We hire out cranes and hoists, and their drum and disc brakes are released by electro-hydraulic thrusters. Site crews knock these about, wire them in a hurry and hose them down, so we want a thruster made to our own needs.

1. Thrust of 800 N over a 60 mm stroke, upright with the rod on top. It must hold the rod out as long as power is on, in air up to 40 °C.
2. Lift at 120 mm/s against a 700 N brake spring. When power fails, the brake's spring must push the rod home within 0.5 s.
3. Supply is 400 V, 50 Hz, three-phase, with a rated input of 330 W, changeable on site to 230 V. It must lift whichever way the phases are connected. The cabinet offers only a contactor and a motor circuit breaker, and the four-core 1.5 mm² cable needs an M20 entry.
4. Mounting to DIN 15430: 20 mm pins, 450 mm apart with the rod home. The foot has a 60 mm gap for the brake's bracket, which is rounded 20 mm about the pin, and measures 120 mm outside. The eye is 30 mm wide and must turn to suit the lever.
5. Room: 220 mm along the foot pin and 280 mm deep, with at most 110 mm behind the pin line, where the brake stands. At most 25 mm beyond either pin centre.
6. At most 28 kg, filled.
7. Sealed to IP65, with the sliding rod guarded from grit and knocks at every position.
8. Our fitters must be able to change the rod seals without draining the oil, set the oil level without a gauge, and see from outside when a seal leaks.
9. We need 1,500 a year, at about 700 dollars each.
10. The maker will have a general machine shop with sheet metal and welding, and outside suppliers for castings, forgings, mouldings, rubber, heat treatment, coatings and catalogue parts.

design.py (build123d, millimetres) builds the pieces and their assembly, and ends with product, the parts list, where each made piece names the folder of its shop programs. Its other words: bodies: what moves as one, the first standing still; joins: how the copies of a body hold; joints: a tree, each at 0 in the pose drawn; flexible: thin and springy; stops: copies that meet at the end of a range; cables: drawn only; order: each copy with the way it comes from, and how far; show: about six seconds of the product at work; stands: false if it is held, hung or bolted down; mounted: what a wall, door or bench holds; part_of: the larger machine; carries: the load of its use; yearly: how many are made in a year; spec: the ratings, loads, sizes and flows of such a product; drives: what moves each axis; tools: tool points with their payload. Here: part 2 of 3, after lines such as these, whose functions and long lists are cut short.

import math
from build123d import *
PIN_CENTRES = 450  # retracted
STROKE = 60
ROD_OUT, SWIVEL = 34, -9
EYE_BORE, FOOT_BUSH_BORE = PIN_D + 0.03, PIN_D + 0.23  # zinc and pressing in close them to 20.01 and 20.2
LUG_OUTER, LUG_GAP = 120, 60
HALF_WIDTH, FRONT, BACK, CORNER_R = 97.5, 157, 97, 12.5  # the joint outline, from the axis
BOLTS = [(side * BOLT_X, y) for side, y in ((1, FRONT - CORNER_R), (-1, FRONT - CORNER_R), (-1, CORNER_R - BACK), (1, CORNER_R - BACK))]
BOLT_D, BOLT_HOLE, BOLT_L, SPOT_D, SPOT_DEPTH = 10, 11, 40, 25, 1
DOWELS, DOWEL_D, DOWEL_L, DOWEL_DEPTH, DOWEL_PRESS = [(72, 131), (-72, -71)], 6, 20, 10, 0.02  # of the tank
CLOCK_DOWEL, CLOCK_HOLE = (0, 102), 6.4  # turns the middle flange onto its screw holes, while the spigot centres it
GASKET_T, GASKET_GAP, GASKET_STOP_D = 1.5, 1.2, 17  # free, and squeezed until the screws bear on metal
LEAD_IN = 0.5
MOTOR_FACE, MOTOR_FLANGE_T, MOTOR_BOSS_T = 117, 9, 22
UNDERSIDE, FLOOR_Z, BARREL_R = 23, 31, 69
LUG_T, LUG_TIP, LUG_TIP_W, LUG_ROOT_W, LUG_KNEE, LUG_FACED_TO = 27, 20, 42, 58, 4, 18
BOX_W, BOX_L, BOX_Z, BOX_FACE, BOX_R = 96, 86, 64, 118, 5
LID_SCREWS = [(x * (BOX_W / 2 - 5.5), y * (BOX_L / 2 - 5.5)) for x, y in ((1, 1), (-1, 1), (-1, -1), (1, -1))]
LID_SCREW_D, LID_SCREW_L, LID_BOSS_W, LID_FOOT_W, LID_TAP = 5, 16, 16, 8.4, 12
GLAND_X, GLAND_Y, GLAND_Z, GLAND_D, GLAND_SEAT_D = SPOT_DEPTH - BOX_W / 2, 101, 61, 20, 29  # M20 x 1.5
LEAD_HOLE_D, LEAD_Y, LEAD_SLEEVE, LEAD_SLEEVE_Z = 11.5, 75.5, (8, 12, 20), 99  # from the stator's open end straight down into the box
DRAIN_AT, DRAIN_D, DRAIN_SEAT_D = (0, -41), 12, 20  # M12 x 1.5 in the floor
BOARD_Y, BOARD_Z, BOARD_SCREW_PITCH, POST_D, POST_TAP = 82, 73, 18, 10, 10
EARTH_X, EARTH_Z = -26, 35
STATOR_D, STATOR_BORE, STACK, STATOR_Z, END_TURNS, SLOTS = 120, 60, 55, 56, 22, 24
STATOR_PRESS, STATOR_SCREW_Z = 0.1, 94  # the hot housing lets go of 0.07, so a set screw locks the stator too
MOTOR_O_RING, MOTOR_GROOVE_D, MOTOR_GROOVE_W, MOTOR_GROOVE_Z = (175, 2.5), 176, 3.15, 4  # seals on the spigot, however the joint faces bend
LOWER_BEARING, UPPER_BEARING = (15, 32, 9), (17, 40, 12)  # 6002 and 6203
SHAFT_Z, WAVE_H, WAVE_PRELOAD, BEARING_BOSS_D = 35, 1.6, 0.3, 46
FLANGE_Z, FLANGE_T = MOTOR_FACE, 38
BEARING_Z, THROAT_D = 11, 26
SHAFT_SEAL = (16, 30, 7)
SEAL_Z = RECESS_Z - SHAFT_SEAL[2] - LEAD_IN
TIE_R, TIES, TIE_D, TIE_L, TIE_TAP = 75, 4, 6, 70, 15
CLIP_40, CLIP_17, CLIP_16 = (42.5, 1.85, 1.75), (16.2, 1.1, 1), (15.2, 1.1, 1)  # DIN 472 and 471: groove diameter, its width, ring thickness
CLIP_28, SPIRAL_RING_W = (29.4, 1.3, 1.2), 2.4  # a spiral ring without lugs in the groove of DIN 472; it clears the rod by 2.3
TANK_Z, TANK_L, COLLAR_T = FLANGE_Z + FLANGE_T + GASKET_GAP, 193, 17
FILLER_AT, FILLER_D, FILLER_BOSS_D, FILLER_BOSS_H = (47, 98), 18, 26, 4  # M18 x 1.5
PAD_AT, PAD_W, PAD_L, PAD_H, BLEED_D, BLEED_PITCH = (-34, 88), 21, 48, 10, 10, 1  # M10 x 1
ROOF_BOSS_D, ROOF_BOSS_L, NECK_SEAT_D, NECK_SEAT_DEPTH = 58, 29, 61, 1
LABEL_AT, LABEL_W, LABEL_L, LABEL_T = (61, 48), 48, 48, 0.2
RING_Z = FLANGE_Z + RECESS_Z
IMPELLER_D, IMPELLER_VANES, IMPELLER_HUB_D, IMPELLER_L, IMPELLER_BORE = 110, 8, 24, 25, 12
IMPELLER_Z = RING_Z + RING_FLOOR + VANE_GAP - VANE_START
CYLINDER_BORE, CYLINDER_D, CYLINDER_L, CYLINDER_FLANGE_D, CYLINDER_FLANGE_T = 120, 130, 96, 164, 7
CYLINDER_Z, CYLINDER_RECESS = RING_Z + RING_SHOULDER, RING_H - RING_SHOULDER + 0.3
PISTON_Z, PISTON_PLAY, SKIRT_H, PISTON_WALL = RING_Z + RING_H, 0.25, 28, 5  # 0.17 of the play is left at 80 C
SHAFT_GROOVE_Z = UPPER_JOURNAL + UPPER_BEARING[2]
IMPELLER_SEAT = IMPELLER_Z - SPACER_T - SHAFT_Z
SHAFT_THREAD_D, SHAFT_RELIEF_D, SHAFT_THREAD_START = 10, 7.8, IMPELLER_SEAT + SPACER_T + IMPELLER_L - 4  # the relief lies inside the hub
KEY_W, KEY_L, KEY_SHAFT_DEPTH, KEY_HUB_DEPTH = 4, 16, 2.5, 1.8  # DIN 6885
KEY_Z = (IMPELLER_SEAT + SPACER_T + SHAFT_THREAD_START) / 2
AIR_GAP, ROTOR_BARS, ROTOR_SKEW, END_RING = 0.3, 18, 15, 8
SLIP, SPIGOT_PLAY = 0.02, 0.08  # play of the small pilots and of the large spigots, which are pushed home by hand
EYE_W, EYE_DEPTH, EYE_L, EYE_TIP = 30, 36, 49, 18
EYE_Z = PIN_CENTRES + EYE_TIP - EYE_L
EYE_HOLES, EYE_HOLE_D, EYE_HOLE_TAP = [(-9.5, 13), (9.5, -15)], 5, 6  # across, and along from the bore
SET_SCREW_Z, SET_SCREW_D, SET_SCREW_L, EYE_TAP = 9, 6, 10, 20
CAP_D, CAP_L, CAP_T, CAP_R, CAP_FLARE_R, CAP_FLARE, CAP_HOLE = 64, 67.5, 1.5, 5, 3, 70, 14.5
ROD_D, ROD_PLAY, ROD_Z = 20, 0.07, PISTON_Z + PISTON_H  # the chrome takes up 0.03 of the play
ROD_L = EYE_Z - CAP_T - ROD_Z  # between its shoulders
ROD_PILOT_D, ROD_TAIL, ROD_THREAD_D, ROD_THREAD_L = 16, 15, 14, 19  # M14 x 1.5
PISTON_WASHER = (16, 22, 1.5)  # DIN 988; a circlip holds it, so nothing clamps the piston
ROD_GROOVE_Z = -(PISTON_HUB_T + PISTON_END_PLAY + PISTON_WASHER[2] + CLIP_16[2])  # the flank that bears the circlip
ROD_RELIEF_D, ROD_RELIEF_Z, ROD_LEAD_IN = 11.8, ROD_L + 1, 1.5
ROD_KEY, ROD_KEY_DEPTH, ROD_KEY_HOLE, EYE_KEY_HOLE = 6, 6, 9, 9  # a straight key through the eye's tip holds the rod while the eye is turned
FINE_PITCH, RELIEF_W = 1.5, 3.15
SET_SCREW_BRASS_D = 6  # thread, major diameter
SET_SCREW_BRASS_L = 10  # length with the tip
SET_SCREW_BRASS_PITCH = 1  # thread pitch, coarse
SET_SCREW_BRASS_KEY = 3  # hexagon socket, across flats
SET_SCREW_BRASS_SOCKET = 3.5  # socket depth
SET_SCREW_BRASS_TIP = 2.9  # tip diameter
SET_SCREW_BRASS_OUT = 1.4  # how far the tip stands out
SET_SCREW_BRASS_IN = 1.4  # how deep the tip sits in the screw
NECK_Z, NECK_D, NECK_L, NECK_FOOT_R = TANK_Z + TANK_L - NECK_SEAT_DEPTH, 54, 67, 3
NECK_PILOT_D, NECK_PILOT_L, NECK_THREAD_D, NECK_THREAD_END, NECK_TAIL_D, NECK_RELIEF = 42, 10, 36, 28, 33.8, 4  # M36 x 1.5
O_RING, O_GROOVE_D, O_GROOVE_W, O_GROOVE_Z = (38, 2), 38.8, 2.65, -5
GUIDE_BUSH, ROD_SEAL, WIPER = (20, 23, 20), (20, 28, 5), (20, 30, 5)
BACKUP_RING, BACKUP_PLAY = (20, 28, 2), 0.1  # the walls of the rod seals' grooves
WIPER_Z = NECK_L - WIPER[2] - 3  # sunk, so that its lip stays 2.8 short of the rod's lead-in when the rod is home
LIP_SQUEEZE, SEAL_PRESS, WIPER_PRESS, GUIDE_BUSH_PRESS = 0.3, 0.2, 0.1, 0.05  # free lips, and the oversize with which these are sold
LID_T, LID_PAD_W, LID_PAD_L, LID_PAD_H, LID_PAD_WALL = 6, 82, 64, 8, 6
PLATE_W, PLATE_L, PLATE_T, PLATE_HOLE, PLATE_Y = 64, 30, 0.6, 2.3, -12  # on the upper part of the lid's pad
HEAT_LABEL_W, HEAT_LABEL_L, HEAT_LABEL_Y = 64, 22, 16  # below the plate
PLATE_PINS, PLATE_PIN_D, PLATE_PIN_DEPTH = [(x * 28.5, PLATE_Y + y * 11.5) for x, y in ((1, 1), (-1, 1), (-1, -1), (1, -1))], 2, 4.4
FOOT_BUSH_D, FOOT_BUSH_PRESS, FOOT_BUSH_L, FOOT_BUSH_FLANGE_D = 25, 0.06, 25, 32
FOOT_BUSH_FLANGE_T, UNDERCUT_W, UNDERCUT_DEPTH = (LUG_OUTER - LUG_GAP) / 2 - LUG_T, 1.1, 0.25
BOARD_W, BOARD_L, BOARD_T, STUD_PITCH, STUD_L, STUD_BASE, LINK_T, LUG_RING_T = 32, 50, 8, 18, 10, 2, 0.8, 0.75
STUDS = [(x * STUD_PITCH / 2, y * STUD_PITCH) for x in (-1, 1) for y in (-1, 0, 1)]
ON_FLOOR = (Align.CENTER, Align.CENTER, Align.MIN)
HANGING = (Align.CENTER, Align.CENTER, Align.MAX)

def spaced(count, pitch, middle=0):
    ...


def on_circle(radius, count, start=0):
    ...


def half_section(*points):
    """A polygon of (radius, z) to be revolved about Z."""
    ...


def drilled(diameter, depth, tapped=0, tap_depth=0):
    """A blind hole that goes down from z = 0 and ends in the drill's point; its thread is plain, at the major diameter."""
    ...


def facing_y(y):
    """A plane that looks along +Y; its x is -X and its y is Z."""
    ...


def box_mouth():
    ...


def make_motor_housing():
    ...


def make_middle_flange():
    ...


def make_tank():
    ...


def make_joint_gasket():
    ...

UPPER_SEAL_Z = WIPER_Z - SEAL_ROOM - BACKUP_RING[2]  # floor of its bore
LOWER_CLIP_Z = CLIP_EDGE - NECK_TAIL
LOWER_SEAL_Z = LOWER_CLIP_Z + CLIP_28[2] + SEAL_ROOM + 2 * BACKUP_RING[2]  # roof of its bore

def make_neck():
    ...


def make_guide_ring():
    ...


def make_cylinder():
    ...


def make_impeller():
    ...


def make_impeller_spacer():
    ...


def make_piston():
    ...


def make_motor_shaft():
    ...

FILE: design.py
# ======================================================================= Rod, cap and eye
def rod_outline():  # z = 0 is the piston's shoulder
    rod_r, pilot_r, groove_r, thread_r, relief_r = (ROD_D - ROD_PLAY) / 2, (ROD_PILOT_D - SLIP) / 2, CLIP_16[0] / 2, ROD_THREAD_D / 2, ROD_RELIEF_D / 2
    groove_end, relief_end, top = ROD_GROOVE_Z + CLIP_16[1], ROD_RELIEF_Z + RELIEF_W, ROD_L + ROD_THREAD_L
    return [(pilot_r - LEAD_IN, -ROD_TAIL), (pilot_r, LEAD_IN - ROD_TAIL), (pilot_r, ROD_GROOVE_Z), (groove_r, ROD_GROOVE_Z), (groove_r, groove_end), (pilot_r, groove_end),
            (pilot_r, 0), (rod_r, 0),
            (rod_r, ROD_L - ROD_LEAD_IN), (rod_r - LEAD_IN, ROD_L), (thread_r, ROD_L), (thread_r, ROD_RELIEF_Z), (relief_r, ROD_RELIEF_Z),
            (relief_r, relief_end), (thread_r, relief_end), (thread_r, top - 1), (thread_r - 1, top)]


def make_rod():
    with BuildPart() as rod:
        revolve(half_section((0, -ROD_TAIL), *rod_outline(), (0, ROD_L + ROD_THREAD_L)), axis=Axis.Z)
        with Locations((0, 0, ROD_L + ROD_THREAD_L)):
            add(drilled(ROD_KEY, ROD_KEY_HOLE), mode=Mode.SUBTRACT)
            add(hex_socket(0, ROD_KEY, ROD_KEY_DEPTH), mode=Mode.SUBTRACT)
    return rod.part


def cap_line(offset=0):
    """The cap's line from the hole to the rim, offset from its inside; z = 0 is the face that lies on the rod's shoulder."""
    inner_r, flare_r = CAP_D / 2 - CAP_T, CAP_FLARE_R + CAP_T
    flare_z = CAP_T - CAP_L + flare_r * math.sin(math.radians(CAP_FLARE))
    with BuildLine() as line:
        FilletPolyline((CAP_HOLE / 2, offset), (inner_r + offset, offset), (inner_r + offset, flare_z), radius=CAP_R - CAP_T + offset)
        CenterArc((inner_r + flare_r, flare_z), flare_r - offset, 180, CAP_FLARE)
    return line.wire()


def make_cap():
    inside, outside = cap_line(), cap_line(CAP_T)
    with BuildPart() as cap:
        with BuildSketch(Plane.XZ):
            with BuildLine():
                add([inside, outside])
                for end in (0, 1):
                    Line(inside @ end, outside @ end)
            make_face()
        revolve(axis=Axis.Z)
    return cap.part


def make_eye():  # its origin lies on the face that clamps the cap
    bore_z = EYE_L - EYE_TIP
    with BuildPart() as eye:
        Box(EYE_W, EYE_DEPTH, EYE_L, align=ON_FLOOR)
        with Locations(Plane.YZ.offset(EYE_W / 2)):
            with Locations((0, bore_z)):
                Hole(EYE_BORE / 2)
        chamfer(eye.edges().filter_by(GeomType.CIRCLE), LEAD_IN)
        Cylinder(ROD_THREAD_D / 2, EYE_TAP, align=ON_FLOOR, mode=Mode.SUBTRACT)
        Cylinder((ROD_THREAD_D - FINE_PITCH) / 2, bore_z, align=ON_FLOOR, mode=Mode.SUBTRACT)
        with Locations((0, 0, EYE_L)):  # the key's way to the rod; the pin bears on the other side
            Hole(EYE_KEY_HOLE / 2, EYE_TIP)
        with Locations(facing_y(EYE_DEPTH / 2)):
            with Locations(*[(-x, bore_z + z) for x, z in EYE_HOLES]):
                add(drilled(4.2, EYE_HOLE_TAP + 2, EYE_HOLE_D, EYE_HOLE_TAP), mode=Mode.SUBTRACT)
        with BuildSketch(Plane.XZ):  # set screw
            with Locations((0, SET_SCREW_Z)):
                Circle(SET_SCREW_D / 2)
        extrude(amount=EYE_DEPTH, mode=Mode.SUBTRACT)
    return eye.part


# ======================================================================= Lid, plate and foot bushes
def lid_casting():
    with BuildPart() as casting:
        with BuildSketch(Plane.XY.offset(LID_T)):
            RectangleRounded(LID_PAD_W, LID_PAD_L, 7)
        extrude(amount=LID_PAD_H, taper=5)
        fillet(casting.faces().sort_by(Axis.Z)[-1].edges(), 3.5)
        with BuildSketch(Plane.XY.offset(-1)):
            RectangleRounded(BOX_W, BOX_L, BOX_R)
        extrude(amount=LID_T + 1, taper=2)
        fillet(casting.faces().filter_by(Plane.XY).sort_by(Axis.Z)[1].inner_wires()[0].edges(), 1.5)
        with BuildSketch(Plane.XY.offset(-1)):
            RectangleRounded(LID_PAD_W - 2 * LID_T, LID_PAD_L - 2 * LID_T, 6)
        extrude(amount=LID_T + LID_PAD_H - LID_PAD_WALL + 1, taper=5, mode=Mode.SUBTRACT)
        fillet(casting.faces().filter_by(Plane.XY).sort_by(Axis.Z)[-2].edges(), 2)
    return casting.part


def between_feet(play=0):
    """The lid's outline without its four feet, on which the screws clamp."""
    x, y = LID_SCREWS[0]
    with BuildSketch() as bed:
        Rectangle(2 * (x - play) - LID_FOOT_W, BOX_L)
        Rectangle(BOX_W, 2 * (y - play) - LID_FOOT_W)
    return bed.sketch


def make_lid():
    with BuildPart() as lid:
        add(lid_casting())
        split(bisect_by=Plane.XY, keep=Keep.TOP)
        extrude(between_feet(), amount=GASKET_GAP, mode=Mode.SUBTRACT)  # the gasket's bed
        with Locations(*[(x, y, LID_T) for x, y in LID_SCREWS]):
            Hole(2.75)
        with Locations(*[(x, y, LID_T + LID_PAD_H) for x, y in PLATE_PINS]):
            add(drilled(PLATE_PIN_D, PLATE_PIN_DEPTH), mode=Mode.SUBTRACT)
    return lid.part


def make_lid_gasket():
    with BuildPart() as gasket:
        with BuildSketch():
            add(between_feet(0.2))
            add(box_mouth(), mode=Mode.SUBTRACT)
        extrude(amount=GASKET_T)
    return gasket.part


def make_rating_plate():
    with BuildPart() as plate:
        with BuildSketch():
            with Locations((0, PLATE_Y)):
                RectangleRounded(PLATE_W, PLATE_L, 1)
            with Locations(*PLATE_PINS):
                Circle(PLATE_HOLE / 2, mode=Mode.SUBTRACT)
        extrude(amount=PLATE_T)
    return plate.part


def foot_bush_outline():  # z = 0 lies under the flange
    bore_r, seat_r, flange_r = FOOT_BUSH_BORE / 2, (FOOT_BUSH_D + FOOT_BUSH_PRESS) / 2, FOOT_BUSH_FLANGE_D / 2
    return [(flange_r, -FOOT_BUSH_FLANGE_T), (flange_r, 0), (seat_r - UNDERCUT_DEPTH, 0), (seat_r - UNDERCUT_DEPTH, UNDERCUT_W), (seat_r, UNDERCUT_W),
            (seat_r, FOOT_BUSH_L - 1.5), (seat_r - LEAD_IN, FOOT_BUSH_L),
            (bore_r + LEAD_IN, FOOT_BUSH_L), (bore_r, FOOT_BUSH_L - LEAD_IN), (bore_r, -FOOT_BUSH_FLANGE_T)]


def make_foot_bush():
    with BuildPart() as bush:
        revolve(half_section(*foot_bush_outline()), axis=Axis.Z)
    return bush.part


# ======================================================================= Bought: the motor
def stator_slots(inset):
    with BuildSketch() as slots:
        with PolarLocations(STATOR_BORE / 2 + 9, SLOTS):
            SlotOverall(15 - 2 * inset, 4.6 - 2 * inset)
    return slots.sketch


def make_stator_core():
    with BuildPart() as core:
        with BuildSketch():
            Circle((STATOR_D + STATOR_PRESS) / 2)  # shrunk in
            Circle(STATOR_BORE / 2, mode=Mode.SUBTRACT)
            add(stator_slots(0), mode=Mode.SUBTRACT)
            with PolarLocations(STATOR_BORE / 2, SLOTS):
                Rectangle(5, 2, mode=Mode.SUBTRACT)
        extrude(amount=STACK)
        chamfer(core.edges().filter_by(GeomType.CIRCLE).group_by(SortBy.RADIUS)[-1], LEAD_IN)
    return core.part


def make_stator_winding():
    with BuildPart() as winding:
        with BuildSketch(Plane.XZ):
            with Locations((STATOR_BORE / 2 + 11, -END_TURNS / 2 - 1), (STATOR_BORE / 2 + 11, STACK + END_TURNS / 2 + 1)):
                RectangleRounded(20, END_TURNS - 2, 7)
        revolve(axis=Axis.Z)
        extrude(Pos(0, 0, -END_TURNS / 2) * stator_slots(0.02), amount=STACK + END_TURNS)
    return winding.part


def rotor_bars(inset):
    radius = STATOR_BORE / 2 - AIR_GAP - 2.6
    foot, head = on_circle(radius, ROTOR_BARS), on_circle(radius, ROTOR_BARS, ROTOR_SKEW)
    with BuildPart() as bars:
        for (x0, y0), (x1, y1) in zip(foot, head):
            with BuildSketch():
                with Locations((x0, y0)):
                    Circle(2.4 - inset)
            skew = Vector(x1 - x0, y1 - y0, STACK)
            extrude(amount=skew.length, dir=skew)
    return bars.part


def make_rotor_core():
    with BuildPart() as core:
        Cylinder(STATOR_BORE / 2 - AIR_GAP, STACK, align=ON_FLOOR)
        Hole(10)
        chamfer(core.edges().filter_by(GeomType.CIRCLE).group_by(SortBy.RADIUS)[0], LEAD_IN)
        add(rotor_bars(0), mode=Mode.SUBTRACT)
    return core.part


def make_rotor_cage():
    with BuildPart() as cage:
        with BuildSketch(Plane.XZ):
            with Locations((STATOR_BORE / 2 - AIR_GAP - 0.1, -END_RING / 2), (STATOR_BORE / 2 - AIR_GAP - 0.1, STACK + END_RING / 2)):
                Rectangle(10, END_RING, align=(Align.MAX, Align.CENTER))
        revolve(axis=Axis.Z)
        add(rotor_bars(0.02))
    return cage.part


# ======================================================================= Bought: bearings, seals and clips
def make_ring(bore, outside, height, edge=0):
    with BuildPart() as ring:
        Cylinder(outside / 2, height, align=ON_FLOOR)
        Hole(bore / 2)
        if edge:
            chamfer(ring.edges().filter_by(GeomType.CIRCLE), edge)
    return ring.part


def ball_track(bore, outside, width, play=0):
    """The room that the balls sweep."""
    return Pos(0, 0, width / 2) * Torus((bore + outside) / 4, 0.14 * (outside - bore) + play, mode=Mode.PRIVATE)


def make_inner_ring(bore, outside, width):
    with BuildPart() as ring:
        add(make_ring(bore, bore + 0.32 * (outside - bore), width, 0.3))
        add(ball_track(bore, outside, width, 0.015), mode=Mode.SUBTRACT)
    return ring.part


def make_outer_ring(bore, outside, width):  # its balls and shields are one ring with it
    inner_r, land_r, outer_r = (bore + 0.32 * (outside - bore)) / 2 + 0.03, (outside - 0.25 * (outside - bore)) / 2, outside / 2
    with BuildPart() as ring:
        revolve(half_section((inner_r, 0.3), (land_r, 0.3), (land_r, 0), (outer_r - 0.3, 0), (outer_r, 0.3), (outer_r, width - 0.3), (outer_r - 0.3, width),
                             (land_r, width), (land_r, width - 0.3), (inner_r, width - 0.3)), axis=Axis.Z)
        add(ball_track(bore, outside, width))
    return ring.part


def make_wave_washer():  # drawn into the bearing that it presses on
    thickness, turns = 0.4, [math.radians(10 * k) for k in range(36)]
    wave = (WAVE_H + WAVE_PRELOAD - thickness) / 2
    rims = [Edge.make_spline([(radius * math.cos(a), radius * math.sin(a), wave + wave * math.cos(3 * a)) for a in turns], periodic=True) for radius in (13.2, 15.8)]
    with BuildPart() as washer:
        extrude(Face.make_surface_from_curves(*rims), amount=thickness, dir=(0, 0, 1))
    return washer.part


def make_bore_circlip(groove, thickness, lug, width, hole, gap):
    outer = groove / 2
    reach, across = outer - lug + hole, gap / 2 + hole
    turn = math.asin(across / reach)
    with BuildPart() as ring:
        with BuildSketch() as flat:
            Circle(outer + width)
            with Locations((0, -0.2 * width)):
                Circle(outer - 0.8 * width, mode=Mode.SUBTRACT)
            with Locations(Rot(0, 0, math.degrees(turn))):
                with Locations((-gap / 4, -outer)):
                    Rectangle(2 * hole + gap / 2, 2 * lug)
            mirror(about=Plane.YZ)
            Circle(outer, mode=Mode.INTERSECT)
            Rectangle(gap, 2 * outer, align=(Align.CENTER, Align.MAX), mode=Mode.SUBTRACT)
            fillet(flat.vertices(), 0.2 * width)
            with Locations(*[(side * across, -reach * math.cos(turn)) for side in (-1, 1)]):
                Circle(hole / 2, mode=Mode.SUBTRACT)
        extrude(amount=thickness)
    return ring.part


def make_shaft_circlip(groove, thickness, lug, width):
    inner, hole, wide, gap = groove / 2, 1.7, 3.4, 3.3
    across = (gap + wide) / 2
    with BuildPart() as ring:
        with BuildSketch() as flat:
            with Locations((0, 0.2 * width)):
                Circle(inner + 0.8 * width)
            with Locations((-across, -0.6 * inner), (across, -0.6 * inner)):
                Rectangle(wide, inner + lug, align=(Align.CENTER, Align.MAX))
            Circle(inner + lug, mode=Mode.INTERSECT)
            Circle(inner, mode=Mode.SUBTRACT)
            Rectangle(gap, inner + 2 * lug, align=(Align.CENTER, Align.MAX), mode=Mode.SUBTRACT)
            fillet(flat.vertices(), 0.15 * width)
            down = math.sqrt((inner + lug - hole) ** 2 - across**2)
            with Locations((-across, -down), (across, -down)):
                Circle(hole / 2, mode=Mode.SUBTRACT)
        extrude(amount=thickness)
    return ring.part


def make_spiral_ring():  # its two turns of flat wire are one layer
    with BuildPart() as ring:
        add(make_ring(CLIP_28[0] - 2 * SPIRAL_RING_W, CLIP_28[0], CLIP_28[2]))
        Box(0.5, CLIP_28[0], CLIP_28[2], align=(Align.CENTER, Align.MAX, Align.MIN), mode=Mode.SUBTRACT)
    return ring.part


def make_shaft_seal():  # the pressure type, with a short, thick lip; the spring faces the oil at +z
    r, w = SHAFT_SEAL[0] / 2 - LIP_SQUEEZE, SHAFT_SEAL[2]
    room = (SHAFT_SEAL[1] + SEAL_PRESS) / 2 - r
    case = [(0.93, 0), (1, 0.1), (1, 0.9), (0.93, 1), (0.76, 1), (0.72, 0.95), (0.72, 0.28)]
    lips = [(0.36, 0.28), (0.3, 0.4), (0.32, 0.5), (0.41, 0.58), (0.36, 0.76), (0.3, 0.82), (0.2, 0.82), (0, 0.6), (0.1, 0.32), (0.14, 0.18), (0, 0.1), (0, 0.04), (0.22, 0)]
    with BuildPart() as seal:
        revolve(half_section(*[(r + a * room, b * w) for a, b in case], *[(r + a * w, b * w) for a, b in lips]), axis=Axis.Z)
    return seal.part


def make_rod_seal():  # the lips open to +z
    r, w, h = ROD_SEAL[0] / 2 - LIP_SQUEEZE, (ROD_SEAL[1] - ROD_SEAL[0]) / 2 + 2 * LIP_SQUEEZE, ROD_SEAL[2]
    cup = [(0.5, 0.55), (0.3, 1), (0.12, 1), (0, 0.82), (0.11, 0.4), (0.08, 0.06), (0.13, 0), (0.87, 0), (0.92, 0.06), (0.89, 0.4), (1, 0.82), (0.88, 1), (0.7, 1)]
    with BuildPart() as seal:
        revolve(half_section(*[(r + a * w, b * h) for a, b in cup]), axis=Axis.Z)
    return seal.part


def make_wiper():
    r, outer, h = WIPER[0] / 2, (WIPER[1] + WIPER_PRESS) / 2, WIPER[2]  # its steel case is the press fit; case and lip are one piece
    with BuildPart() as wiper:
        revolve(half_section((r + 0.4, 0), (outer, 0), (outer, h), (r + 2.5, h), (r + 2, h - 1), (r + 0.6, h + 1), (r - LIP_SQUEEZE, h + 1),
                             (r, h), (r + 0.4, h - 2)), axis=Axis.Z)
    return wiper.part


def make_guide_bush():
    with BuildPart() as bush:
        add(make_ring(GUIDE_BUSH[0], GUIDE_BUSH[1] + GUIDE_BUSH_PRESS, GUIDE_BUSH[2], 0.35))
        with Locations((0, -GUIDE_BUSH[1] / 2)):
            Box(0.3, GUIDE_BUSH[1], GUIDE_BUSH[2], align=ON_FLOOR, mode=Mode.SUBTRACT)  # the wrapped strip's joint
    return bush.part


def make_o_ring(bore, cord):
    with BuildPart() as ring:
        Torus((bore + cord) / 2, cord / 2)
    return ring.part


def make_key():
    with BuildPart() as key:
        with BuildSketch():
            SlotOverall(KEY_L, KEY_W)
        extrude(amount=KEY_W)
        chamfer(key.edges().filter_by(Axis.Z, reverse=True), 0.2)
    return key.part


# ======================================================================= Bought: fasteners and fittings
def shank(diameter, length):
    with BuildPart() as body:
        Cylinder(diameter / 2, length, align=HANGING)
        chamfer(body.edges().sort_by(Axis.Z)[0], 0.1 * diameter)
    return body.part


def hex_socket(top, across_flats, depth):
    with BuildPart() as socket:
        with BuildSketch(Plane.XY.offset(top)):
            RegularPolygon(across_flats / 2, 6, major_radius=False)
        extrude(amount=-depth)
    return socket.part


def make_socket_screw(diameter, length, head_d, head_h, key, key_depth):  # cap screws and screw plugs
    with BuildPart() as screw:
        Cylinder(head_d / 2, head_h, align=ON_FLOOR)
        chamfer(screw.edges().sort_by(Axis.Z)[-1], 0.1 * head_h)
        add(shank(diameter, length))
        add(hex_socket(head_h, key, key_depth), mode=Mode.SUBTRACT)
    return screw.part


def make_pan_screw(diameter, length, head_d, head_h):
    with BuildPart() as screw:
        Cylinder(head_d / 2, head_h, align=ON_FLOOR)
        fillet(screw.edges().sort_by(Axis.Z)[-1], 0.55 * head_h)
        add(shank(diameter, length))
        with BuildSketch(Plane.XY.offset(head_h)):
            Rectangle(diameter, 0.2 * diameter)
            Rectangle(0.2 * diameter, diameter)
        extrude(amount=-0.6 * head_h, mode=Mode.SUBTRACT)
    return screw.part


def make_set_screw():
    with BuildPart() as screw:
        add(shank(SET_SCREW_D, SET_SCREW_L))
        add(hex_socket(0, 3, 3.5), mode=Mode.SUBTRACT)
    return screw.part


def make_set_screw_brass_screw():
    up = (Align.CENTER, Align.CENTER, Align.MIN)
    with BuildPart() as screw:
        with Locations((0, 0, SET_SCREW_BRASS_OUT)):
            Cylinder(SET_SCREW_BRASS_D / 2, SET_SCREW_BRASS_L - SET_SCREW_BRASS_OUT, align=up)
        chamfer(screw.edges().filter_by(GeomType.CIRCLE), 0.6 * SET_SCREW_BRASS_PITCH)
        with Locations((0, 0, SET_SCREW_BRASS_OUT)):
            Cylinder(SET_SCREW_BRASS_TIP / 2, SET_SCREW_BRASS_IN, align=up, mode=Mode.SUBTRACT)
        with BuildSketch(Plane.XY.offset(SET_SCREW_BRASS_L)):
            RegularPolygon(SET_SCREW_BRASS_KEY / 2, 6, major_radius=False)
        extrude(amount=-SET_SCREW_BRASS_SOCKET, mode=Mode.SUBTRACT)
    return screw.part


def make_set_screw_brass_tip():
    with BuildPart() as tip:
        Cylinder(SET_SCREW_BRASS_TIP / 2, SET_SCREW_BRASS_OUT + SET_SCREW_BRASS_IN, align=(Align.CENTER, Align.CENTER, Align.MIN))
        chamfer(tip.edges().sort_by(Axis.Z)[0], 0.08 * SET_SCREW_BRASS_TIP)
    return tip.part


def hexagon(across_flats, z, height):
    with BuildPart() as body:
        with Locations((0, 0, z)):
            Cylinder(0.578 * across_flats, height, align=ON_FLOOR)
        chamfer(body.faces().sort_by(Axis.Z)[-1].edges(), 0.05 * across_flats)
        add(hex_socket(z + height, across_flats, height), mode=Mode.INTERSECT)
    return body.part


def make_nut(diameter, across_flats, height, insert=0):
    with BuildPart() as nut:
        add(hexagon(across_flats, 0, height))
        if insert:
            with Locations((0, 0, height)):
                Cone(0.47 * across_flats, 0.4 * across_flats, insert, align=ON_FLOOR)
        Hole(diameter / 2)
    return nut.part


def make_dowel():
    with BuildPart() as dowel:
        Cylinder(DOWEL_D / 2, DOWEL_L, align=ON_FLOOR)
        chamfer(dowel.edges().filter_by(GeomType.CIRCLE), 0.6)
    return dowel.part


def make_plate_pin():
    with BuildPart() as pin:
        Cylinder(1.75, 1.2, align=ON_FLOOR)
        fillet(pin.edges().sort_by(Axis.Z)[-1], 1.1)
        add(shank(PLATE_PIN_D + 0.08, 4))  # over its ridges
    return pin.part


def make_label(width=LABEL_W, length=LABEL_L):
    with BuildPart() as label:
        with BuildSketch():
            RectangleRounded(width, length, 2)
        extrude(amount=LABEL_T)
    return label.part


def make_drain():  # its filter, labyrinth and sealing ring are not drawn
    with BuildPart() as drain:
        add(hexagon(17, 0, 6))
        add(shank(DRAIN_D, 6.5))
        Cylinder(3, 6.5, align=HANGING, mode=Mode.SUBTRACT)
    return drain.part


def make_gland_body():
    r = GLAND_D / 2
    with BuildPart() as body:
        add(hexagon(24, 0, 5.8))
        revolve(half_section((0, -7), (r - 0.7, -7), (r, -6.3), (r, 0.5), (10.25, 0.5), (10.25, 15.8), (0, 15.8)), axis=Axis.Z)
        revolve(half_section((0, -8), (6.9, -8), (6.9, 5.8), (8.45, 5.8), (8.45, 17), (0, 17)), axis=Axis.Z, mode=Mode.SUBTRACT)
    return body.part


def make_gland_seal():
    with BuildPart() as seal:
        revolve(half_section((6.5, 5.8), (8.4, 5.8), (8.4, 16.8), (7.1, 22.3), (6.5, 22.3)), axis=Axis.Z)
    return seal.part


def make_gland_nut():
    with BuildPart() as nut:
        add(hexagon(24, 6.8, 8.6))
        with BuildSketch(Plane.XZ):
            with BuildLine():
                Polyline((7.7, 24), (0, 24), (0, 6.8), (11.5, 6.8), (11.5, 16.8))
                RadiusArc((11.5, 16.8), (7.7, 24), -10)
            make_face()
        revolve(axis=Axis.Z)
        revolve(half_section((0, 6), (10.3, 6), (10.3, 16.1), (8.45, 16.9), (7.2, 22.3), (7.2, 25), (0, 25)), axis=Axis.Z, mode=Mode.SUBTRACT)
    return nut.part


# ======================================================================= Bought: terminals
def make_terminal_board():
    with BuildPart() as board:
        with BuildSketch():
            RectangleRounded(BOARD_W, BOARD_L, 3)
        extrude(amount=BOARD_T)
        with Locations(*[(0, y, BOARD_T) for y in spaced(2, BOARD_SCREW_PITCH)]):
            CounterBoreHole(2.2, 4, 4)
        with Locations(*[(x, y, BOARD_T + STUD_BASE) for x, y in STUDS]):
            add(make_terminal_stud(), mode=Mode.SUBTRACT)
    return board.part


def make_terminal_stud():  # moulded into the board; its origin lies on its collar
    with BuildPart() as stud:
        Cylinder(4, STUD_BASE, align=HANGING)
        with Locations((0, 0, -STUD_BASE - BOARD_T / 2)):
            Cylinder(2, STUD_L + STUD_BASE + BOARD_T / 2, align=ON_FLOOR)
            Box(6, 6, 2, align=HANGING)
    return stud.part


def make_terminal_link():
    with BuildPart() as link:
        with BuildSketch():
            SlotCenterToCenter(STUD_PITCH, 8, rotation=90)
            with Locations(*[(0, y) for y in spaced(2, STUD_PITCH)]):
                Circle(2.15, mode=Mode.SUBTRACT)
        extrude(amount=LINK_T)
    return link.part


def make_ring_terminal():  # the lead leaves along +x
    with BuildPart() as terminal:
        with BuildSketch():
            Circle(4)
            Rectangle(6.8, 2.8, align=(Align.MIN, Align.CENTER))
            Circle(2.15, mode=Mode.SUBTRACT)
        extrude(amount=LUG_RING_T)
        with BuildSketch(Plane.YZ.offset(6.2)):
            with Locations((0, 1.65)):
                Circle(1.65)
                Circle(0.9, mode=Mode.SUBTRACT)
        extrude(amount=4.8)
    return terminal.part


def make_terminal_sleeve():
    with BuildPart() as sleeve:
        with BuildSketch(Plane.YZ.offset(7)):
            with Locations((0, 1.65)):
                Circle(2.15)
                Circle(1.68, mode=Mode.SUBTRACT)
        extrude(amount=10)
    return sleeve.part


# ======================================================================= Places
LYING = Location((0, 0, BACK), (90, 0, 0))
FLIP = Rot(180, 0, 0)
WASHER_T, SPRING_T = {4: 0.8, 10: 2}, 0.5  # ISO 7089 and DIN 137


def at(z, x=0, y=0):
    return LYING * Pos(x, y, z)


def on_rod(z):
    return at(z + ROD_OUT) * Rot(0, 0, SWIVEL)


def in_box(y, z, x=0, along=0):
    """A place in the terminal box that looks out through the lid."""
    return at(z, 0, y) * Rot(-90, 0, 0) * Pos(x, along)


def on_stud(stud, height):
    return in_box(BOARD_Y + BOARD_T + STUD_BASE + height, BOARD_Z, *stud)


def point(x, y, z):
    return list((LYING * Pos(x, y, z)).position)


ROOF_Z, LID_Y, GASKET_SINK = TANK_Z + TANK_L, BOX_FACE, (GASKET_T - GASKET_GAP) / 2
GLAND_PLACE = at(GLAND_Z, GLAND_X, GLAND_Y) * Rot(0, -90, 0)
EYE_SCREW_PLACE = on_rod(EYE_Z + SET_SCREW_Z) * Pos(0, -ROD_THREAD_D / 2) * Rot(90, 0, 0)
FEED_STUDS, STAR_STUDS = STUDS[:3], STUDS[3:]
LINKS = [(-1, 0), (1, 1), (-1, 2)]  # in star for 400 V: the pair of studs that each joins, and its layer
SPACERS = [(STAR_STUDS[0], 1), (STAR_STUDS[2], 0), (STAR_STUDS[2], 2), *[(stud, 0) for stud in FEED_STUDS]]
STACKS = [(stud, LUG_RING_T + (len(LINKS) if stud in STAR_STUDS else 1) * LINK_T) for stud in STUDS]  # what lies under each nut

if __name__ == "__main__":
    foot_bush, guide_bush, rod_seal, dowel = make_foot_bush(), make_guide_bush(), make_rod_seal(), make_dowel()
    corner_screw, pump_screw, board_screw = make_socket_screw(BOLT_D, BOLT_L, 16, 10, 8, 5.5), make_socket_screw(TIE_D, TIE_L, 10, 6, 5, 3.3), make_socket_screw(4, 12, 7, 4, 3, 2.2)
    lid_screw, plate_pin = make_pan_screw(LID_SCREW_D, LID_SCREW_L, 9.5, 3.7), make_plate_pin()
    washer_10, washer_4, nut_4 = make_ring(10.5, 20, WASHER_T[10]), make_ring(4.3, 9, WASHER_T[4]), make_nut(4, 7, 3.2)

    stud, link, terminal, sleeve = make_terminal_stud(), make_terminal_link(), make_ring_terminal(), make_terminal_sleeve()
    motor_seat, tank_seat, clip_seat = MOTOR_FACE - MOTOR_BOSS_T, TANK_Z + COLLAR_T, ROD_Z + ROD_GROOVE_Z
    backup_ring = make_ring(BACKUP_RING[0] + BACKUP_PLAY, BACKUP_RING[1] - BACKUP_PLAY, BACKUP_RING[2])
    gasket_stop, spring_washer = make_ring(BOLT_HOLE, GASKET_STOP_D, GASKET_GAP), make_ring(4.3, 9, SPRING_T)
    assembly = Compound(children=[
        at(0) * make_motor_housing(),  # Motor housing-1
        *[LYING * Rot(0, turn, 0) * Pos(0, 0, LUG_OUTER / 2 - LUG_T) * foot_bush for turn in (90, -90)],  # Foot bush
        at(STATOR_Z) * make_stator_core(),  # Stator core-1
        at(STATOR_Z) * make_stator_winding(),  # Stator winding-1
        in_box((STATOR_D + STATOR_PRESS) / 2 + SET_SCREW_L, STATOR_SCREW_Z) * make_set_screw(),  # Stator set screw-1
        at(LEAD_SLEEVE_Z, 0, LEAD_Y) * make_ring(*LEAD_SLEEVE),  # Lead sleeve-1
        at(UNDERSIDE + SPOT_DEPTH, *DRAIN_AT) * FLIP * make_drain(),  # Motor drain-1
        at(SHAFT_Z - WAVE_H) * make_wave_washer(),  # Wave washer-1
        at(SHAFT_Z) * make_outer_ring(*LOWER_BEARING),  # Lower bearing outer ring-1
        at(SHAFT_Z) * make_inner_ring(*LOWER_BEARING),  # Lower bearing inner ring-1
        at(SHAFT_Z) * make_motor_shaft(),  # Motor shaft-1
        at(STATOR_Z) * make_rotor_core(),  # Rotor core-1
        at(STATOR_Z) * make_rotor_cage(),  # Rotor cage-1
        at(MOTOR_FACE + MOTOR_GROOVE_Z) * make_o_ring(*MOTOR_O_RING),  # Motor O-ring-1
        at(FLANGE_Z) * make_middle_flange(),  # Middle flange-1
        at(FLANGE_Z + BEARING_Z) * make_outer_ring(*UPPER_BEARING),  # Upper bearing outer ring-1
        at(FLANGE_Z + BEARING_Z) * make_inner_ring(*UPPER_BEARING),  # Upper bearing inner ring-1
        at(FLANGE_Z + BEARING_Z - CLIP_40[2]) * make_bore_circlip(CLIP_40[0], CLIP_40[2], 5.8, 3.9, 2.5, 7),  # Bearing circlip-1
        at(SHAFT_Z + SHAFT_GROOVE_Z) * make_shaft_circlip(CLIP_17[0], CLIP_17[2], 3.8, 2.3),  # Shaft circlip-1
        at(FLANGE_Z + SEAL_Z) * make_shaft_seal(),  # Shaft seal-1
        *[at(motor_seat, x, y) * FLIP * washer_10 for x, y in BOLTS],  # Motor washer
        *[at(motor_seat - WASHER_T[10], x, y) * FLIP * corner_screw for x, y in BOLTS],  # Motor screw
        at(RING_Z) * make_guide_ring(),  # Guide ring-1
        at(SHAFT_Z + KEY_Z, IMPELLER_BORE / 2 - KEY_SHAFT_DEPTH) * Rot(0, 90, 0) * make_key(),  # Impeller key-1
        at(SHAFT_Z + IMPELLER_SEAT) * make_impeller_spacer(),  # Impeller spacer-1
        at(IMPELLER_Z) * make_impeller(),  # Impeller-1
        at(IMPELLER_Z + IMPELLER_L) * washer_10,  # Impeller washer-1
        at(IMPELLER_Z + IMPELLER_L + WASHER_T[10]) * make_nut(SHAFT_THREAD_D, 16, 8.4, 3),  # Impeller nut-1
        at(CYLINDER_Z) * make_cylinder(),  # Cylinder-1
        *[at(CYLINDER_Z + CYLINDER_FLANGE_T, x, y) * pump_screw for x, y in on_circle(TIE_R, TIES)],  # Pump screw
        on_rod(PISTON_Z) * make_piston(),  # Piston-1
        on_rod(ROD_Z) * make_rod(),  # Rod-1
        on_rod(clip_seat + CLIP_16[2]) * make_ring(PISTON_WASHER[0] + 0.1, *PISTON_WASHER[1:]),  # Piston washer-1
        on_rod(clip_seat) * make_shaft_circlip(CLIP_16[0], CLIP_16[2], 3.7, 2.2),  # Piston circlip-1
        *[at(z - DOWEL_DEPTH, *place) * dowel for z, place in ((FLANGE_Z + FLANGE_T, DOWELS[0]), (FLANGE_Z + FLANGE_T, DOWELS[1]), (MOTOR_FACE, CLOCK_DOWEL))],  # Dowel
        at(FLANGE_Z + FLANGE_T - GASKET_SINK) * make_joint_gasket(),  # Joint gasket-1
        *[at(FLANGE_Z + FLANGE_T, x, y) * gasket_stop for x, y in BOLTS],  # Gasket stop
        at(TANK_Z) * make_tank(),  # Tank-1
        *[at(tank_seat, x, y) * washer_10 for x, y in BOLTS],  # Tank washer
        *[at(tank_seat + WASHER_T[10], x, y) * corner_screw for x, y in BOLTS],  # Tank screw
        at(NECK_Z) * make_neck(),  # Neck-1
        at(NECK_Z + O_GROOVE_Z) * make_o_ring(*O_RING),  # Neck O-ring-1
        *[at(NECK_Z + z) * guide_bush for z in (LOWER_SEAL_Z, UPPER_SEAL_Z - GUIDE_BUSH[2])],  # Guide bush
        *[at(NECK_Z + z) * backup_ring for z in (LOWER_SEAL_Z - BACKUP_RING[2], LOWER_CLIP_Z + CLIP_28[2], UPPER_SEAL_Z)],  # Back-up ring
        *[at(NECK_Z + z) * FLIP * rod_seal for z in (LOWER_SEAL_Z - BACKUP_RING[2], WIPER_Z)],  # Rod seal
        at(NECK_Z + LOWER_CLIP_Z) * make_spiral_ring(),  # Seal circlip-1
        at(NECK_Z + WIPER_Z) * make_wiper(),  # Wiper-1
        on_rod(EYE_Z - CAP_T) * make_cap(),  # Cap-1
        on_rod(EYE_Z) * make_eye(),  # Eye-1
        EYE_SCREW_PLACE * make_set_screw_brass_screw(),  # Eye set screw-1
        EYE_SCREW_PLACE * make_set_screw_brass_tip(),  # Eye set screw tip-1
        at(ROOF_Z + FILLER_BOSS_H, *FILLER_AT) * make_ring(18.2, 24, 1.5),  # Filler ring-1
        at(ROOF_Z + FILLER_BOSS_H + 1.5, *FILLER_AT) * make_socket_screw(FILLER_D, 12, 23, 4, 8, 7.5),  # Filler plug-1
        at(ROOF_Z + PAD_H, *PAD_AT) * make_ring(10.2, 14, 1),  # Bleed ring-1
        at(ROOF_Z + PAD_H + 1, *PAD_AT) * make_socket_screw(BLEED_D, 8, 14, 3, 5, 5),  # Bleed plug-1
        at(ROOF_Z, *LABEL_AT) * make_label(),  # Oil label-1
        in_box(LID_Y + LID_T + LID_PAD_H, BOX_Z, 0, HEAT_LABEL_Y) * make_label(HEAT_LABEL_W, HEAT_LABEL_L),  # Heat label-1
        in_box(BOARD_Y, BOARD_Z) * make_terminal_board(),  # Terminal board-1
        *[on_stud(place, 0) * stud for place in STUDS],  # Terminal stud
        *[in_box(BOARD_Y + BOARD_T - 4, BOARD_Z, 0, y) * board_screw for y in spaced(2, BOARD_SCREW_PITCH)],  # Board screw
        *[on_stud(place, 0) * Rot(0, 0, 180 * (place[0] < 0)) * terminal for place in STUDS],  # Ring terminal
        *[on_stud(place, 0) * Rot(0, 0, 180 * (place[0] < 0)) * sleeve for place in STUDS],  # Terminal sleeve
        *[on_stud((STUD_PITCH / 2, pair * STUD_PITCH / 2), LUG_RING_T + layer * LINK_T) * link for pair, layer in LINKS],  # Terminal link
        *[on_stud(place, LUG_RING_T + layer * LINK_T) * washer_4 for place, layer in SPACERS],  # Terminal washer
        *[on_stud(place, height) * spring_washer for place, height in STACKS],  # Terminal spring washer
        *[on_stud(place, height + SPRING_T) * nut_4 for place, height in STACKS],  # Terminal nut
        in_box(BOARD_Y, EARTH_Z, EARTH_X) * washer_4,  # Earth washer-1
        in_box(BOARD_Y + WASHER_T[4], EARTH_Z, EARTH_X) * spring_washer,  # Earth spring washer-1
        in_box(BOARD_Y + WASHER_T[4] + SPRING_T, EARTH_Z, EARTH_X) * make_pan_screw(4, 10, 8, 3.1),  # Earth screw-1
        GLAND_PLACE * make_gland_body(),  # Gland body-1
        GLAND_PLACE * make_gland_seal(),  # Gland seal-1
        GLAND_PLACE * make_gland_nut(),  # Gland nut-1
        in_box(BOX_FACE - GASKET_SINK, BOX_Z) * make_lid_gasket(),  # Lid gasket-1
        in_box(LID_Y, BOX_Z) * make_lid(),  # Lid-1
        *[in_box(LID_Y + LID_T, BOX_Z, x, y) * lid_screw for x, y in LID_SCREWS],  # Lid screw
        in_box(LID_Y + LID_T + LID_PAD_H, BOX_Z) * make_rating_plate(),  # Rating plate-1
        *[in_box(LID_Y + LID_T + LID_PAD_H + PLATE_T, BOX_Z, x, y) * plate_pin for x, y in PLATE_PINS],  # Plate pin
    ])


# ======================================================================= Product
def copies(name, count):
    return [f"{name}-{k + 1}" for k in range(count)]


def thread(male, diameter, pitch, start, end):
    return {"male": male, "d": diameter, "pitch": pitch, "from": start, "to": end}


def put(names, way, travel):
    return {"put": names if isinstance(names, list) else [names], "from": way, "travel": travel}


BLUE, ALLOY = "#0a62c4 paint", "aluminium A356"
OUT, IN, UP, DOWN, LEFT, RIGHT = [0, -1, 0], [0, 1, 0], [0, 0, 1], [0, 0, -1], [-1, 0, 0], [1, 0, 0]  # OUT is the way the rod extends
MOTOR = "frameless three-phase induction motor 120 x 55, wound stator and cage rotor, two poles, 230/400 V 50 Hz 330 W, class F"
BOARD = "motor terminal board 50 x 32 with six M4 studs, 500 V 16 A"
TERMINAL = "crimp ring terminal M4, red, 0.5-1.5 mm2, polycarbonate sleeve for 115 C"
EYE_SCREW = "set screw with brass tip M6 x 10, socket 3"
GLAND = "brass cable gland M20 x 1.5, cable 7 to 13 mm, IP68"


def winding_lead(stud, colour):
    """From the end turns at the stator's open end, down through the sleeve, and under the board to a ring terminal."""
    side, row = math.copysign(1, stud[0]), stud[1] / STUD_PITCH
    x, y = side * (1 + 1.2 * (row == 0)), LEAD_Y + 2 * row  # its place in the bundle
    crown, z, top = LEAD_SLEEVE_Z + LEAD_SLEEVE[2] + 2 * row + 8, BOARD_Z - stud[1], BOARD_Y + BOARD_T + STUD_BASE + 1.65
    outward, inward = [side, 0, 0], [-side, 0, 0]
    way = [((x, STATOR_BORE / 2 + 19, crown - 3), UP), ((x, LEAD_Y - 8, crown), UP), ((x, y, LEAD_SLEEVE_Z + LEAD_SLEEVE[2]), IN), ((x, y, LEAD_SLEEVE_Z), IN),
           *([((side * (13 + 2 * row), y, BOARD_Z + 11), IN)] if row >= 0 else []), *([((side * 15, y, z + 9), IN)] if row > 0 else []),
           ((side * 24, y + 1, z), outward), ((side * 34, (y + top) / 2, z), UP), ((side * 27, top, z), inward), ((side * 19, top, z), inward)]
    return {"d": 1.8, "finish": colour + " plastic", "through": [["frame", point(*place), heading] for place, heading in way]}


product = {
    "name": "Electro-hydraulic brake thruster 800 N, 60 mm",
    "yearly": 1500,
    "pieces": {
        "Motor housing": {"folder": "motor_housing", "material": ALLOY, "finish": BLUE},
        "Middle flange": {"folder": "middle_flange", "material": ALLOY, "finish": BLUE},
        "Tank": {"folder": "tank", "material": ALLOY, "finish": BLUE, "threads": [thread(False, NECK_THREAD_D, FINE_PITCH, [0, 0, TANK_L - NECK_SEAT_DEPTH - NECK_PILOT_L - 1], [0, 0, TANK_L - ROOF_BOSS_L])]},
        "Neck": {"folder": "neck", "material": "aluminium 6061-T6", "finish": BLUE, "threads": [thread(True, NECK_THREAD_D, FINE_PITCH, [0, 0, -NECK_PILOT_L - NECK_RELIEF], [0, 0, -NECK_THREAD_END])]},
        "Lid": {"folder": "lid", "material": ALLOY, "finish": BLUE},
        "Guide ring": {"folder": "guide_ring", "material": ALLOY, "finish": "aluminium"},
        "Cylinder": {"folder": "cylinder", "material": "cast iron", "finish": "cast iron"},
        "Impeller": {"folder": "impeller", "material": ALLOY, "finish": "aluminium"},
        "Impeller spacer": {"folder": "impeller_spacer", "material": "free-cutting steel 11SMnPb30", "finish": "bright steel"},
        "Piston": {"folder": "piston", "material": ALLOY, "finish": "aluminium"},
        "Motor shaft": {"folder": "motor_shaft", "material": "steel C45", "finish": "bright steel"},
        "Rod": {"folder": "rod", "material": "steel C45", "finish": "chrome", "threads": [thread(True, ROD_THREAD_D, FINE_PITCH, [0, 0, ROD_RELIEF_Z + RELIEF_W], [0, 0, ROD_L + ROD_THREAD_L])]},
        "Cap": {"folder": "cap", "material": "steel DC01", "finish": BLUE},
        "Eye": {"folder": "eye", "material": "steel C45", "finish": "zinc steel", "threads": [thread(False, ROD_THREAD_D, FINE_PITCH, [0, 0, 0], [0, 0, EYE_TAP])]},
        "Foot bush": {"folder": "foot_bush", "material": "phosphor bronze", "finish": "bronze"},
        "Rating plate": {"folder": "rating_plate", "material": "aluminium 5052-H32", "finish": "black paint"},
        "Joint gasket": {"folder": "joint_gasket", "material": "rubber NBR", "finish": "#0a62c4 rubber"},
        "Lid gasket": {"folder": "lid_gasket", "material": "rubber NBR", "finish": "#0a62c4 rubber"},
        "Stator core": {"bought": MOTOR, "material": "electrical steel M400-50A", "finish": "dark grey steel", "grams": 2900},
        "Stator winding": {"bought": MOTOR, "material": "copper", "finish": "copper", "grams": 1100},
        "Rotor core": {"bought": MOTOR, "material": "electrical steel M400-50A", "finish": "dark grey steel", "grams": 890},
        "Rotor cage": {"bought": MOTOR, "material": "aluminium", "finish": "aluminium", "grams": 115},
        "Lower bearing outer ring": {"bought": "BEARING 6002"},
        "Lower bearing inner ring": {"bought": "BEARING 6002"},
        "Upper bearing outer ring": {"bought": "BEARING 6203"},
        "Upper bearing inner ring": {"bought": "BEARING 6203"},
        "Wave washer": {"bought": "wave spring washer for bearing 6201, 31.6 x 26.4 x 0.4, 50 N", "material": "spring steel", "finish": "bright steel", "grams": 0.74, "flexible": True},
        "Bearing circlip": {"bought": "bore circlip DIN 472 40 x 1.75, groove 42.5 x 1.85", "material": "spring steel", "finish": "blackened spring steel", "grams": 5, "flexible": True},
        "Shaft circlip": {"bought": "shaft circlip DIN 471 17 x 1, groove 16.2 x 1.1", "material": "spring steel", "finish": "blackened spring steel", "grams": 0.83, "flexible": True},
        "Piston circlip": {"bought": "shaft circlip DIN 471 16 x 1, groove 15.2 x 1.1", "material": "spring steel", "finish": "blackened spring steel", "grams": 0.76, "flexible": True},
        "Seal circlip": {"bought": "spiral retaining ring for bore 28, without lugs, 2.4 x 1.2, groove 29.4 x 1.3", "material": "spring steel", "finish": "blackened spring steel", "grams": 1.9,
                         "flexible": True},
        "Shaft seal": {"bought": "rotary shaft seal 16 x 30 x 7, pressure type TCV, FKM, 3 bar at 3000 rpm", "material": "rubber FKM", "finish": "black rubber", "grams": 8.2},
        "Back-up ring": {"bought": "back-up ring 20 x 28 x 2, uncut, glass-filled PTFE", "material": "PTFE", "finish": "white plastic", "grams": 1.3},
        "Rod seal": {"bought": "hydraulic rod seal 20 x 28 x 5, NBR u-cup for low pressure", "material": "rubber NBR", "finish": "black rubber", "grams": 1.5},
        "Wiper": {"bought": "metal-cased rod wiper seal 20 x 30 x 5, NBR", "material": "rubber NBR", "finish": "black rubber", "grams": 5},
        "Guide bush": {"bought": "wrapped composite bush 20 x 23 x 20", "material": "mild steel strip with sintered bronze and PTFE lining",
                       "finish": "tin-plated steel", "grams": 15.2},
        "Neck O-ring": {"bought": "ORING 38x2", "material": "rubber NBR"},
        "Motor O-ring": {"bought": "ORING 175x2.5", "material": "rubber NBR"},
        "Motor drain": {"bought": "breather drain plug M12 x 1.5, IP66, nickel-plated brass", "material": "brass", "finish": "nickel-plated", "grams": 16,
                        "threads": [thread(True, DRAIN_D, FINE_PITCH, [0, 0, 0], [0, 0, -6.5])]},
        "Impeller key": {"bought": "parallel key DIN6885 A 4 x 4 x 16, steel C45", "material": "steel C45", "finish": "bright steel", "grams": 1.9},
        "Impeller washer": {"bought": "ISO7089 M10"},
        "Impeller nut": {"bought": "ISO7040 M10"},
        "Piston washer": {"bought": "support ring DIN 988 16 x 22 x 1.5, spring steel", "material": "spring steel", "finish": "blackened spring steel", "grams": 2.1},
        "Pump screw": {"bought": f"ISO4762 M6x{TIE_L}"},
        "Dowel": {"bought": "ISO2338 6x20"},
        "Motor washer": {"bought": "ISO7089 M10", "finish": BLUE},
        "Motor screw": {"bought": "ISO4762 M10x40", "finish": BLUE},
        "Tank washer": {"bought": "ISO7089 M10", "finish": BLUE},
        "Tank screw": {"bought": "ISO4762 M10x40", "finish": BLUE},
        "Gasket stop": {"bought": "support ring DIN 988 11 x 17 x 1.2, spring steel", "material": "spring steel", "finish": "blackened spring steel", "grams": 1.2},
        "Stator set screw": {"bought": "ISO4026 M6x10"},
        "Lead sleeve": {"bought": "silicone hose 8 x 12, cut to 20", "material": "silicone", "finish": "black rubber", "grams": 1.4},
        "Eye set screw": {"bought": EYE_SCREW, "material": "steel, 45H", "finish": "blackened steel", "grams": 1.23,
                          "threads": [thread(True, SET_SCREW_BRASS_D, SET_SCREW_BRASS_PITCH, [0, 0, SET_SCREW_BRASS_OUT], [0, 0, SET_SCREW_BRASS_L])]},
        "Eye set screw tip": {"bought": EYE_SCREW, "material": "brass", "finish": "brass", "grams": 0.157},
        "Filler ring": {"bought": "flat sealing ring DIN 7603 18 x 24 x 1.5, copper, for M18", "material": "copper, annealed", "finish": "copper", "grams": 2.6},
        "Filler plug": {"bought": "screw plug DIN908 M18x1.5, steel, hexagon socket 8", "material": "mild steel S235", "finish": "zinc steel", "grams": 31.8,
                        "threads": [thread(True, FILLER_D, FINE_PITCH, [0, 0, -2.25], [0, 0, -12])]},
        "Bleed ring": {"bought": "flat sealing ring DIN 7603 10 x 14 x 1, copper, for M10", "material": "copper, annealed", "finish": BLUE, "grams": 0.64},
        "Bleed plug": {"bought": "screw plug DIN908 M10x1, steel, hexagon socket 5", "material": "mild steel S235", "finish": BLUE, "grams": 7.3,
                       "threads": [thread(True, BLEED_D, BLEED_PITCH, [0, 0, -1.5], [0, 0, -8])]},
        "Oil label": {"bought": "self-adhesive vinyl label 48 x 48, printed 'Oil HL 10. Hot oil under pressure: let the unit cool before loosening either plug'",
                      "material": "PVC", "finish": "#e0a010 plastic", "grams": 0.6},
        "Heat label": {"bought": "self-adhesive polyester label 64 x 22, for 120 C, printed with the hot-surface sign and 'Use cable rated for 110 C or more'",
                       "material": "PET", "finish": "#e0a010 plastic", "grams": 0.4},
        "Terminal board": {"bought": BOARD, "material": "bakelite", "finish": "brown plastic", "grams": 18},
        "Terminal stud": {"bought": BOARD, "material": "brass", "finish": "brass", "grams": 2.5, "threads": [thread(True, 4, 0.7, [0, 0, 0], [0, 0, STUD_L])]},
        "Board screw": {"bought": "ISO4762 M4x12"},
        "Ring terminal": {"bought": TERMINAL, "material": "copper, tinned", "finish": "tin", "grams": 0.56},
        "Terminal sleeve": {"bought": TERMINAL, "material": "PC", "finish": "red plastic", "grams": 0.08},
        "Terminal link": {"bought": "star-delta link for M4 terminal studs, pitch 18", "material": "brass", "finish": "brass", "grams": 1.1},
        "Terminal washer": {"bought": "ISO7089 M4", "material": "brass", "finish": "brass"},
        "Terminal spring washer": {"bought": "DIN137 M4"},
        "Earth spring washer": {"bought": "DIN137 M4"},
        "Terminal nut": {"bought": "ISO4032 M4", "material": "brass", "finish": "brass"},
        "Earth washer": {"bought": "ISO7089 M4", "material": "brass", "finish": "nickel-plated"},
        "Earth screw": {"bought": "ISO7045 M4x10", "material": "brass", "finish": "nickel-plated"},
        "Gland body": {"bought": GLAND, "material": "brass", "finish": "nickel-plated", "grams": 27.6, "threads": [thread(True, GLAND_D, FINE_PITCH, [0, 0, 0], [0, 0, -7])]},
        "Gland seal": {"bought": GLAND, "material": "rubber", "finish": "black", "grams": 1.5},
        "Gland nut": {"bought": GLAND, "material": "brass", "finish": "nickel-plated", "grams": 18},
        "Lid screw": {"bought": "ISO7045 M5x16", "finish": BLUE},
        "Plate pin": {"bought": "grooved pin 2 x 4, round head, steel, ISO 8746", "material": "mild steel", "finish": "zinc steel", "grams": 0.15},
    },
    "bodies": {
        "frame": ["Motor housing-1"],
        "rotor": ["Motor shaft-1", "Rotor core-1", "Rotor cage-1", "Lower bearing inner ring-1", "Upper bearing inner ring-1", "Shaft circlip-1",
                  "Impeller spacer-1", "Impeller key-1", "Impeller-1", "Impeller washer-1", "Impeller nut-1"],
        "piston": ["Piston-1"],
        "rod": ["Rod-1", "Piston washer-1", "Piston circlip-1", "Cap-1", "Eye-1", "Eye set screw-1", "Eye set screw tip-1"],
    },
    # Threadlocker in the corner screws, pump screws, set screws and the neck's thread is not listed
    "joins": [
        *[[bush, "Motor housing-1", "press"] for bush in copies("Foot bush", 2)],
        *[[name, "Motor housing-1", "press"] for name in ("Stator core-1", "Lead sleeve-1", "Dowel-3")],
        *[[ring, "Motor shaft-1", "press"] for ring in ("Rotor core-1", "Lower bearing inner ring-1", "Upper bearing inner ring-1")],
        *[[name, "Middle flange-1", "press"] for name in ("Shaft seal-1", *copies("Dowel", 2))],
        *[[name, "Neck-1", "press"] for name in ("Wiper-1", *copies("Guide bush", 2))],
        *[[pin, "Lid-1", "press"] for pin in copies("Plate pin", 4)],
        ["Lid gasket-1", "Lid-1", "glue"],
        ["Oil label-1", "Tank-1", "glue"],
        ["Heat label-1", "Lid-1", "glue"],
    ],
    # The pins in the foot lugs and in the eye, on which the unit rocks a few degrees, belong to the brake and are no joints here
    "joints": [
        {"name": "motor", "type": "hinge", "on": "frame", "moves": "rotor", "at": point(0, 0, STATOR_Z), "axis": OUT},
        # The round piston is free to turn as well, though nothing turns it
        {"name": "stroke", "type": "slide", "on": "frame", "moves": "piston", "at": point(0, 0, PISTON_Z + ROD_OUT), "axis": OUT, "range": [-ROD_OUT, STROKE - ROD_OUT]},
        # The rod turns in the piston and in the neck's bushes, until the brake lever's pin holds the eye
        {"name": "swivel", "type": "hinge", "on": "piston", "moves": "rod", "at": point(0, 0, ROD_Z + ROD_OUT), "axis": OUT},
    ],
    "stops": [
        {"joint": "stroke", "at": -ROD_OUT, "between": ["Piston-1", "Guide ring-1"]},
        {"joint": "stroke", "at": STROKE - ROD_OUT, "between": ["Piston-1", "Neck-1"]},
    ],
    # At 2770 rpm the impeller's tip runs at 16 m/s and gives 0.91 bar, or 1030 N on the piston. Lighter hot oil and the piston's leak leave 920 N for good;
    # seal friction and the rod's own weight take 50 of them, which leaves 870 N at the eye.
    # The rod only pushes: when the motor stops, the brake's spring drives it home and the oil runs back through the impeller.
    "drives": [
        {"joint": "motor", "by": ["Stator core-1", "Rotor core-1"], "rated": 0.8, "peak": 2, "speed": 2770 * 6},
        {"joint": "stroke", "by": ["Cylinder-1", "Piston-1"], "rated": 920, "peak": 1030, "speed": 120},
    ],
    "tools": [{"on": "Eye-1", "at": point(0, 0, PIN_CENTRES + ROD_OUT), "payload_kg": 80}],
    # Supply: 3 x 400 V 50 Hz, 1.2 A (in delta 3 x 230 V, 2.1 A) from a contactor in the crane's cabinet, which the emergency stop drops.
    # The site's 4 x 1.5 mm2 cable comes through the gland to the studs U1, V1, W1 and the earth screw; it is not fitted.
    # Motor: six 0.75 mm2 leads, U1, V1, W1 to the left row of studs and W2, U2, V2 to the right row, which the links join in star.
    # The cabinet's motor circuit breaker guards against a short or a lost phase; a blocked rod does not stall the motor.
    # The unit itself has no driver, brake, encoder, sensor, fan or overload switch.
    "cables": [winding_lead(place, colour) for place, colour in zip(STUDS, ("brown", "black", "grey", "grey", "brown", "black"))],
    "order": [
        {"put": ["Motor housing-1"]},
        put("Foot bush-1", LEFT, 28), put("Foot bush-2", RIGHT, 28),
        put(["Stator core-1", "Stator winding-1"], OUT, 100),
        put("Stator set screw-1", UP, 60), put("Lead sleeve-1", OUT, 30),  # the leads go down through it once the housing is cold
        put("Motor drain-1", IN, 55),
        put(["Terminal board-1", *copies("Terminal stud", 6)], UP, 60),
        put(copies("Board screw", 2), UP, 60),
        *[put([f"Ring terminal-{k}", f"Terminal sleeve-{k}"], UP, 40) for k in range(1, 7)],
        put(["Terminal link-1", "Terminal washer-2", "Terminal washer-4", "Terminal washer-5", "Terminal washer-6"], UP, 40),
        put(["Terminal link-2", "Terminal washer-1"], UP, 40),
        put(["Terminal link-3", "Terminal washer-3"], UP, 40),
        put(copies("Terminal spring washer", 6), UP, 40), put(copies("Terminal nut", 6), UP, 40),
        put("Earth washer-1", UP, 50), put("Earth spring washer-1", UP, 50), put("Earth screw-1", UP, 50),
        put("Wave washer-1", OUT, 120),
        put("Motor O-ring-1", OUT, 15), put("Dowel-3", OUT, 15),
        {"group": "flange set", "steps": [
            {"put": ["Middle flange-1"]},
            put(["Upper bearing inner ring-1", "Upper bearing outer ring-1"], IN, 35),
            put("Bearing circlip-1", IN, 25),
            put(copies("Dowel", 2), OUT, 15)]},
        {"group": "rotor set", "steps": [
            {"put": ["Motor shaft-1"]},
            put(["Rotor core-1", "Rotor cage-1"], IN, 90),
            put("@flange set", OUT, 110),  # a sleeve through the throat presses on the inner ring
            put("Shaft circlip-1", OUT, 80),
            put(["Lower bearing inner ring-1", "Lower bearing outer ring-1"], IN, 15)]},
        put("@rotor set", OUT, 120),
        put(copies("Motor washer", 4), IN, 20), put(copies("Motor screw", 4), IN, 45),
        put("Shaft seal-1", OUT, 70),
        put("Impeller spacer-1", OUT, 50), put("Impeller key-1", RIGHT, 10),
        put("Guide ring-1", OUT, 70), put("Impeller-1", OUT, 50), put("Impeller washer-1", OUT, 25),
        put("Impeller nut-1", OUT, 25),  # 20 N m, against a pin spanner in the impeller's back
        put("Cylinder-1", OUT, 20), put(copies("Pump screw", TIES), OUT, 170),
        {"group": "piston set", "steps": [
            {"put": ["Rod-1"]},
            put("Piston-1", IN, 45), put("Piston washer-1", IN, 35), put("Piston circlip-1", IN, 35)]},
        put("@piston set", OUT, 70),
        put("Joint gasket-1", OUT, 330), put(copies("Gasket stop", 4), OUT, 10), put("Tank-1", OUT, 330),
        put(copies("Tank washer", 4), OUT, 20), put(copies("Tank screw", 4), OUT, 45),
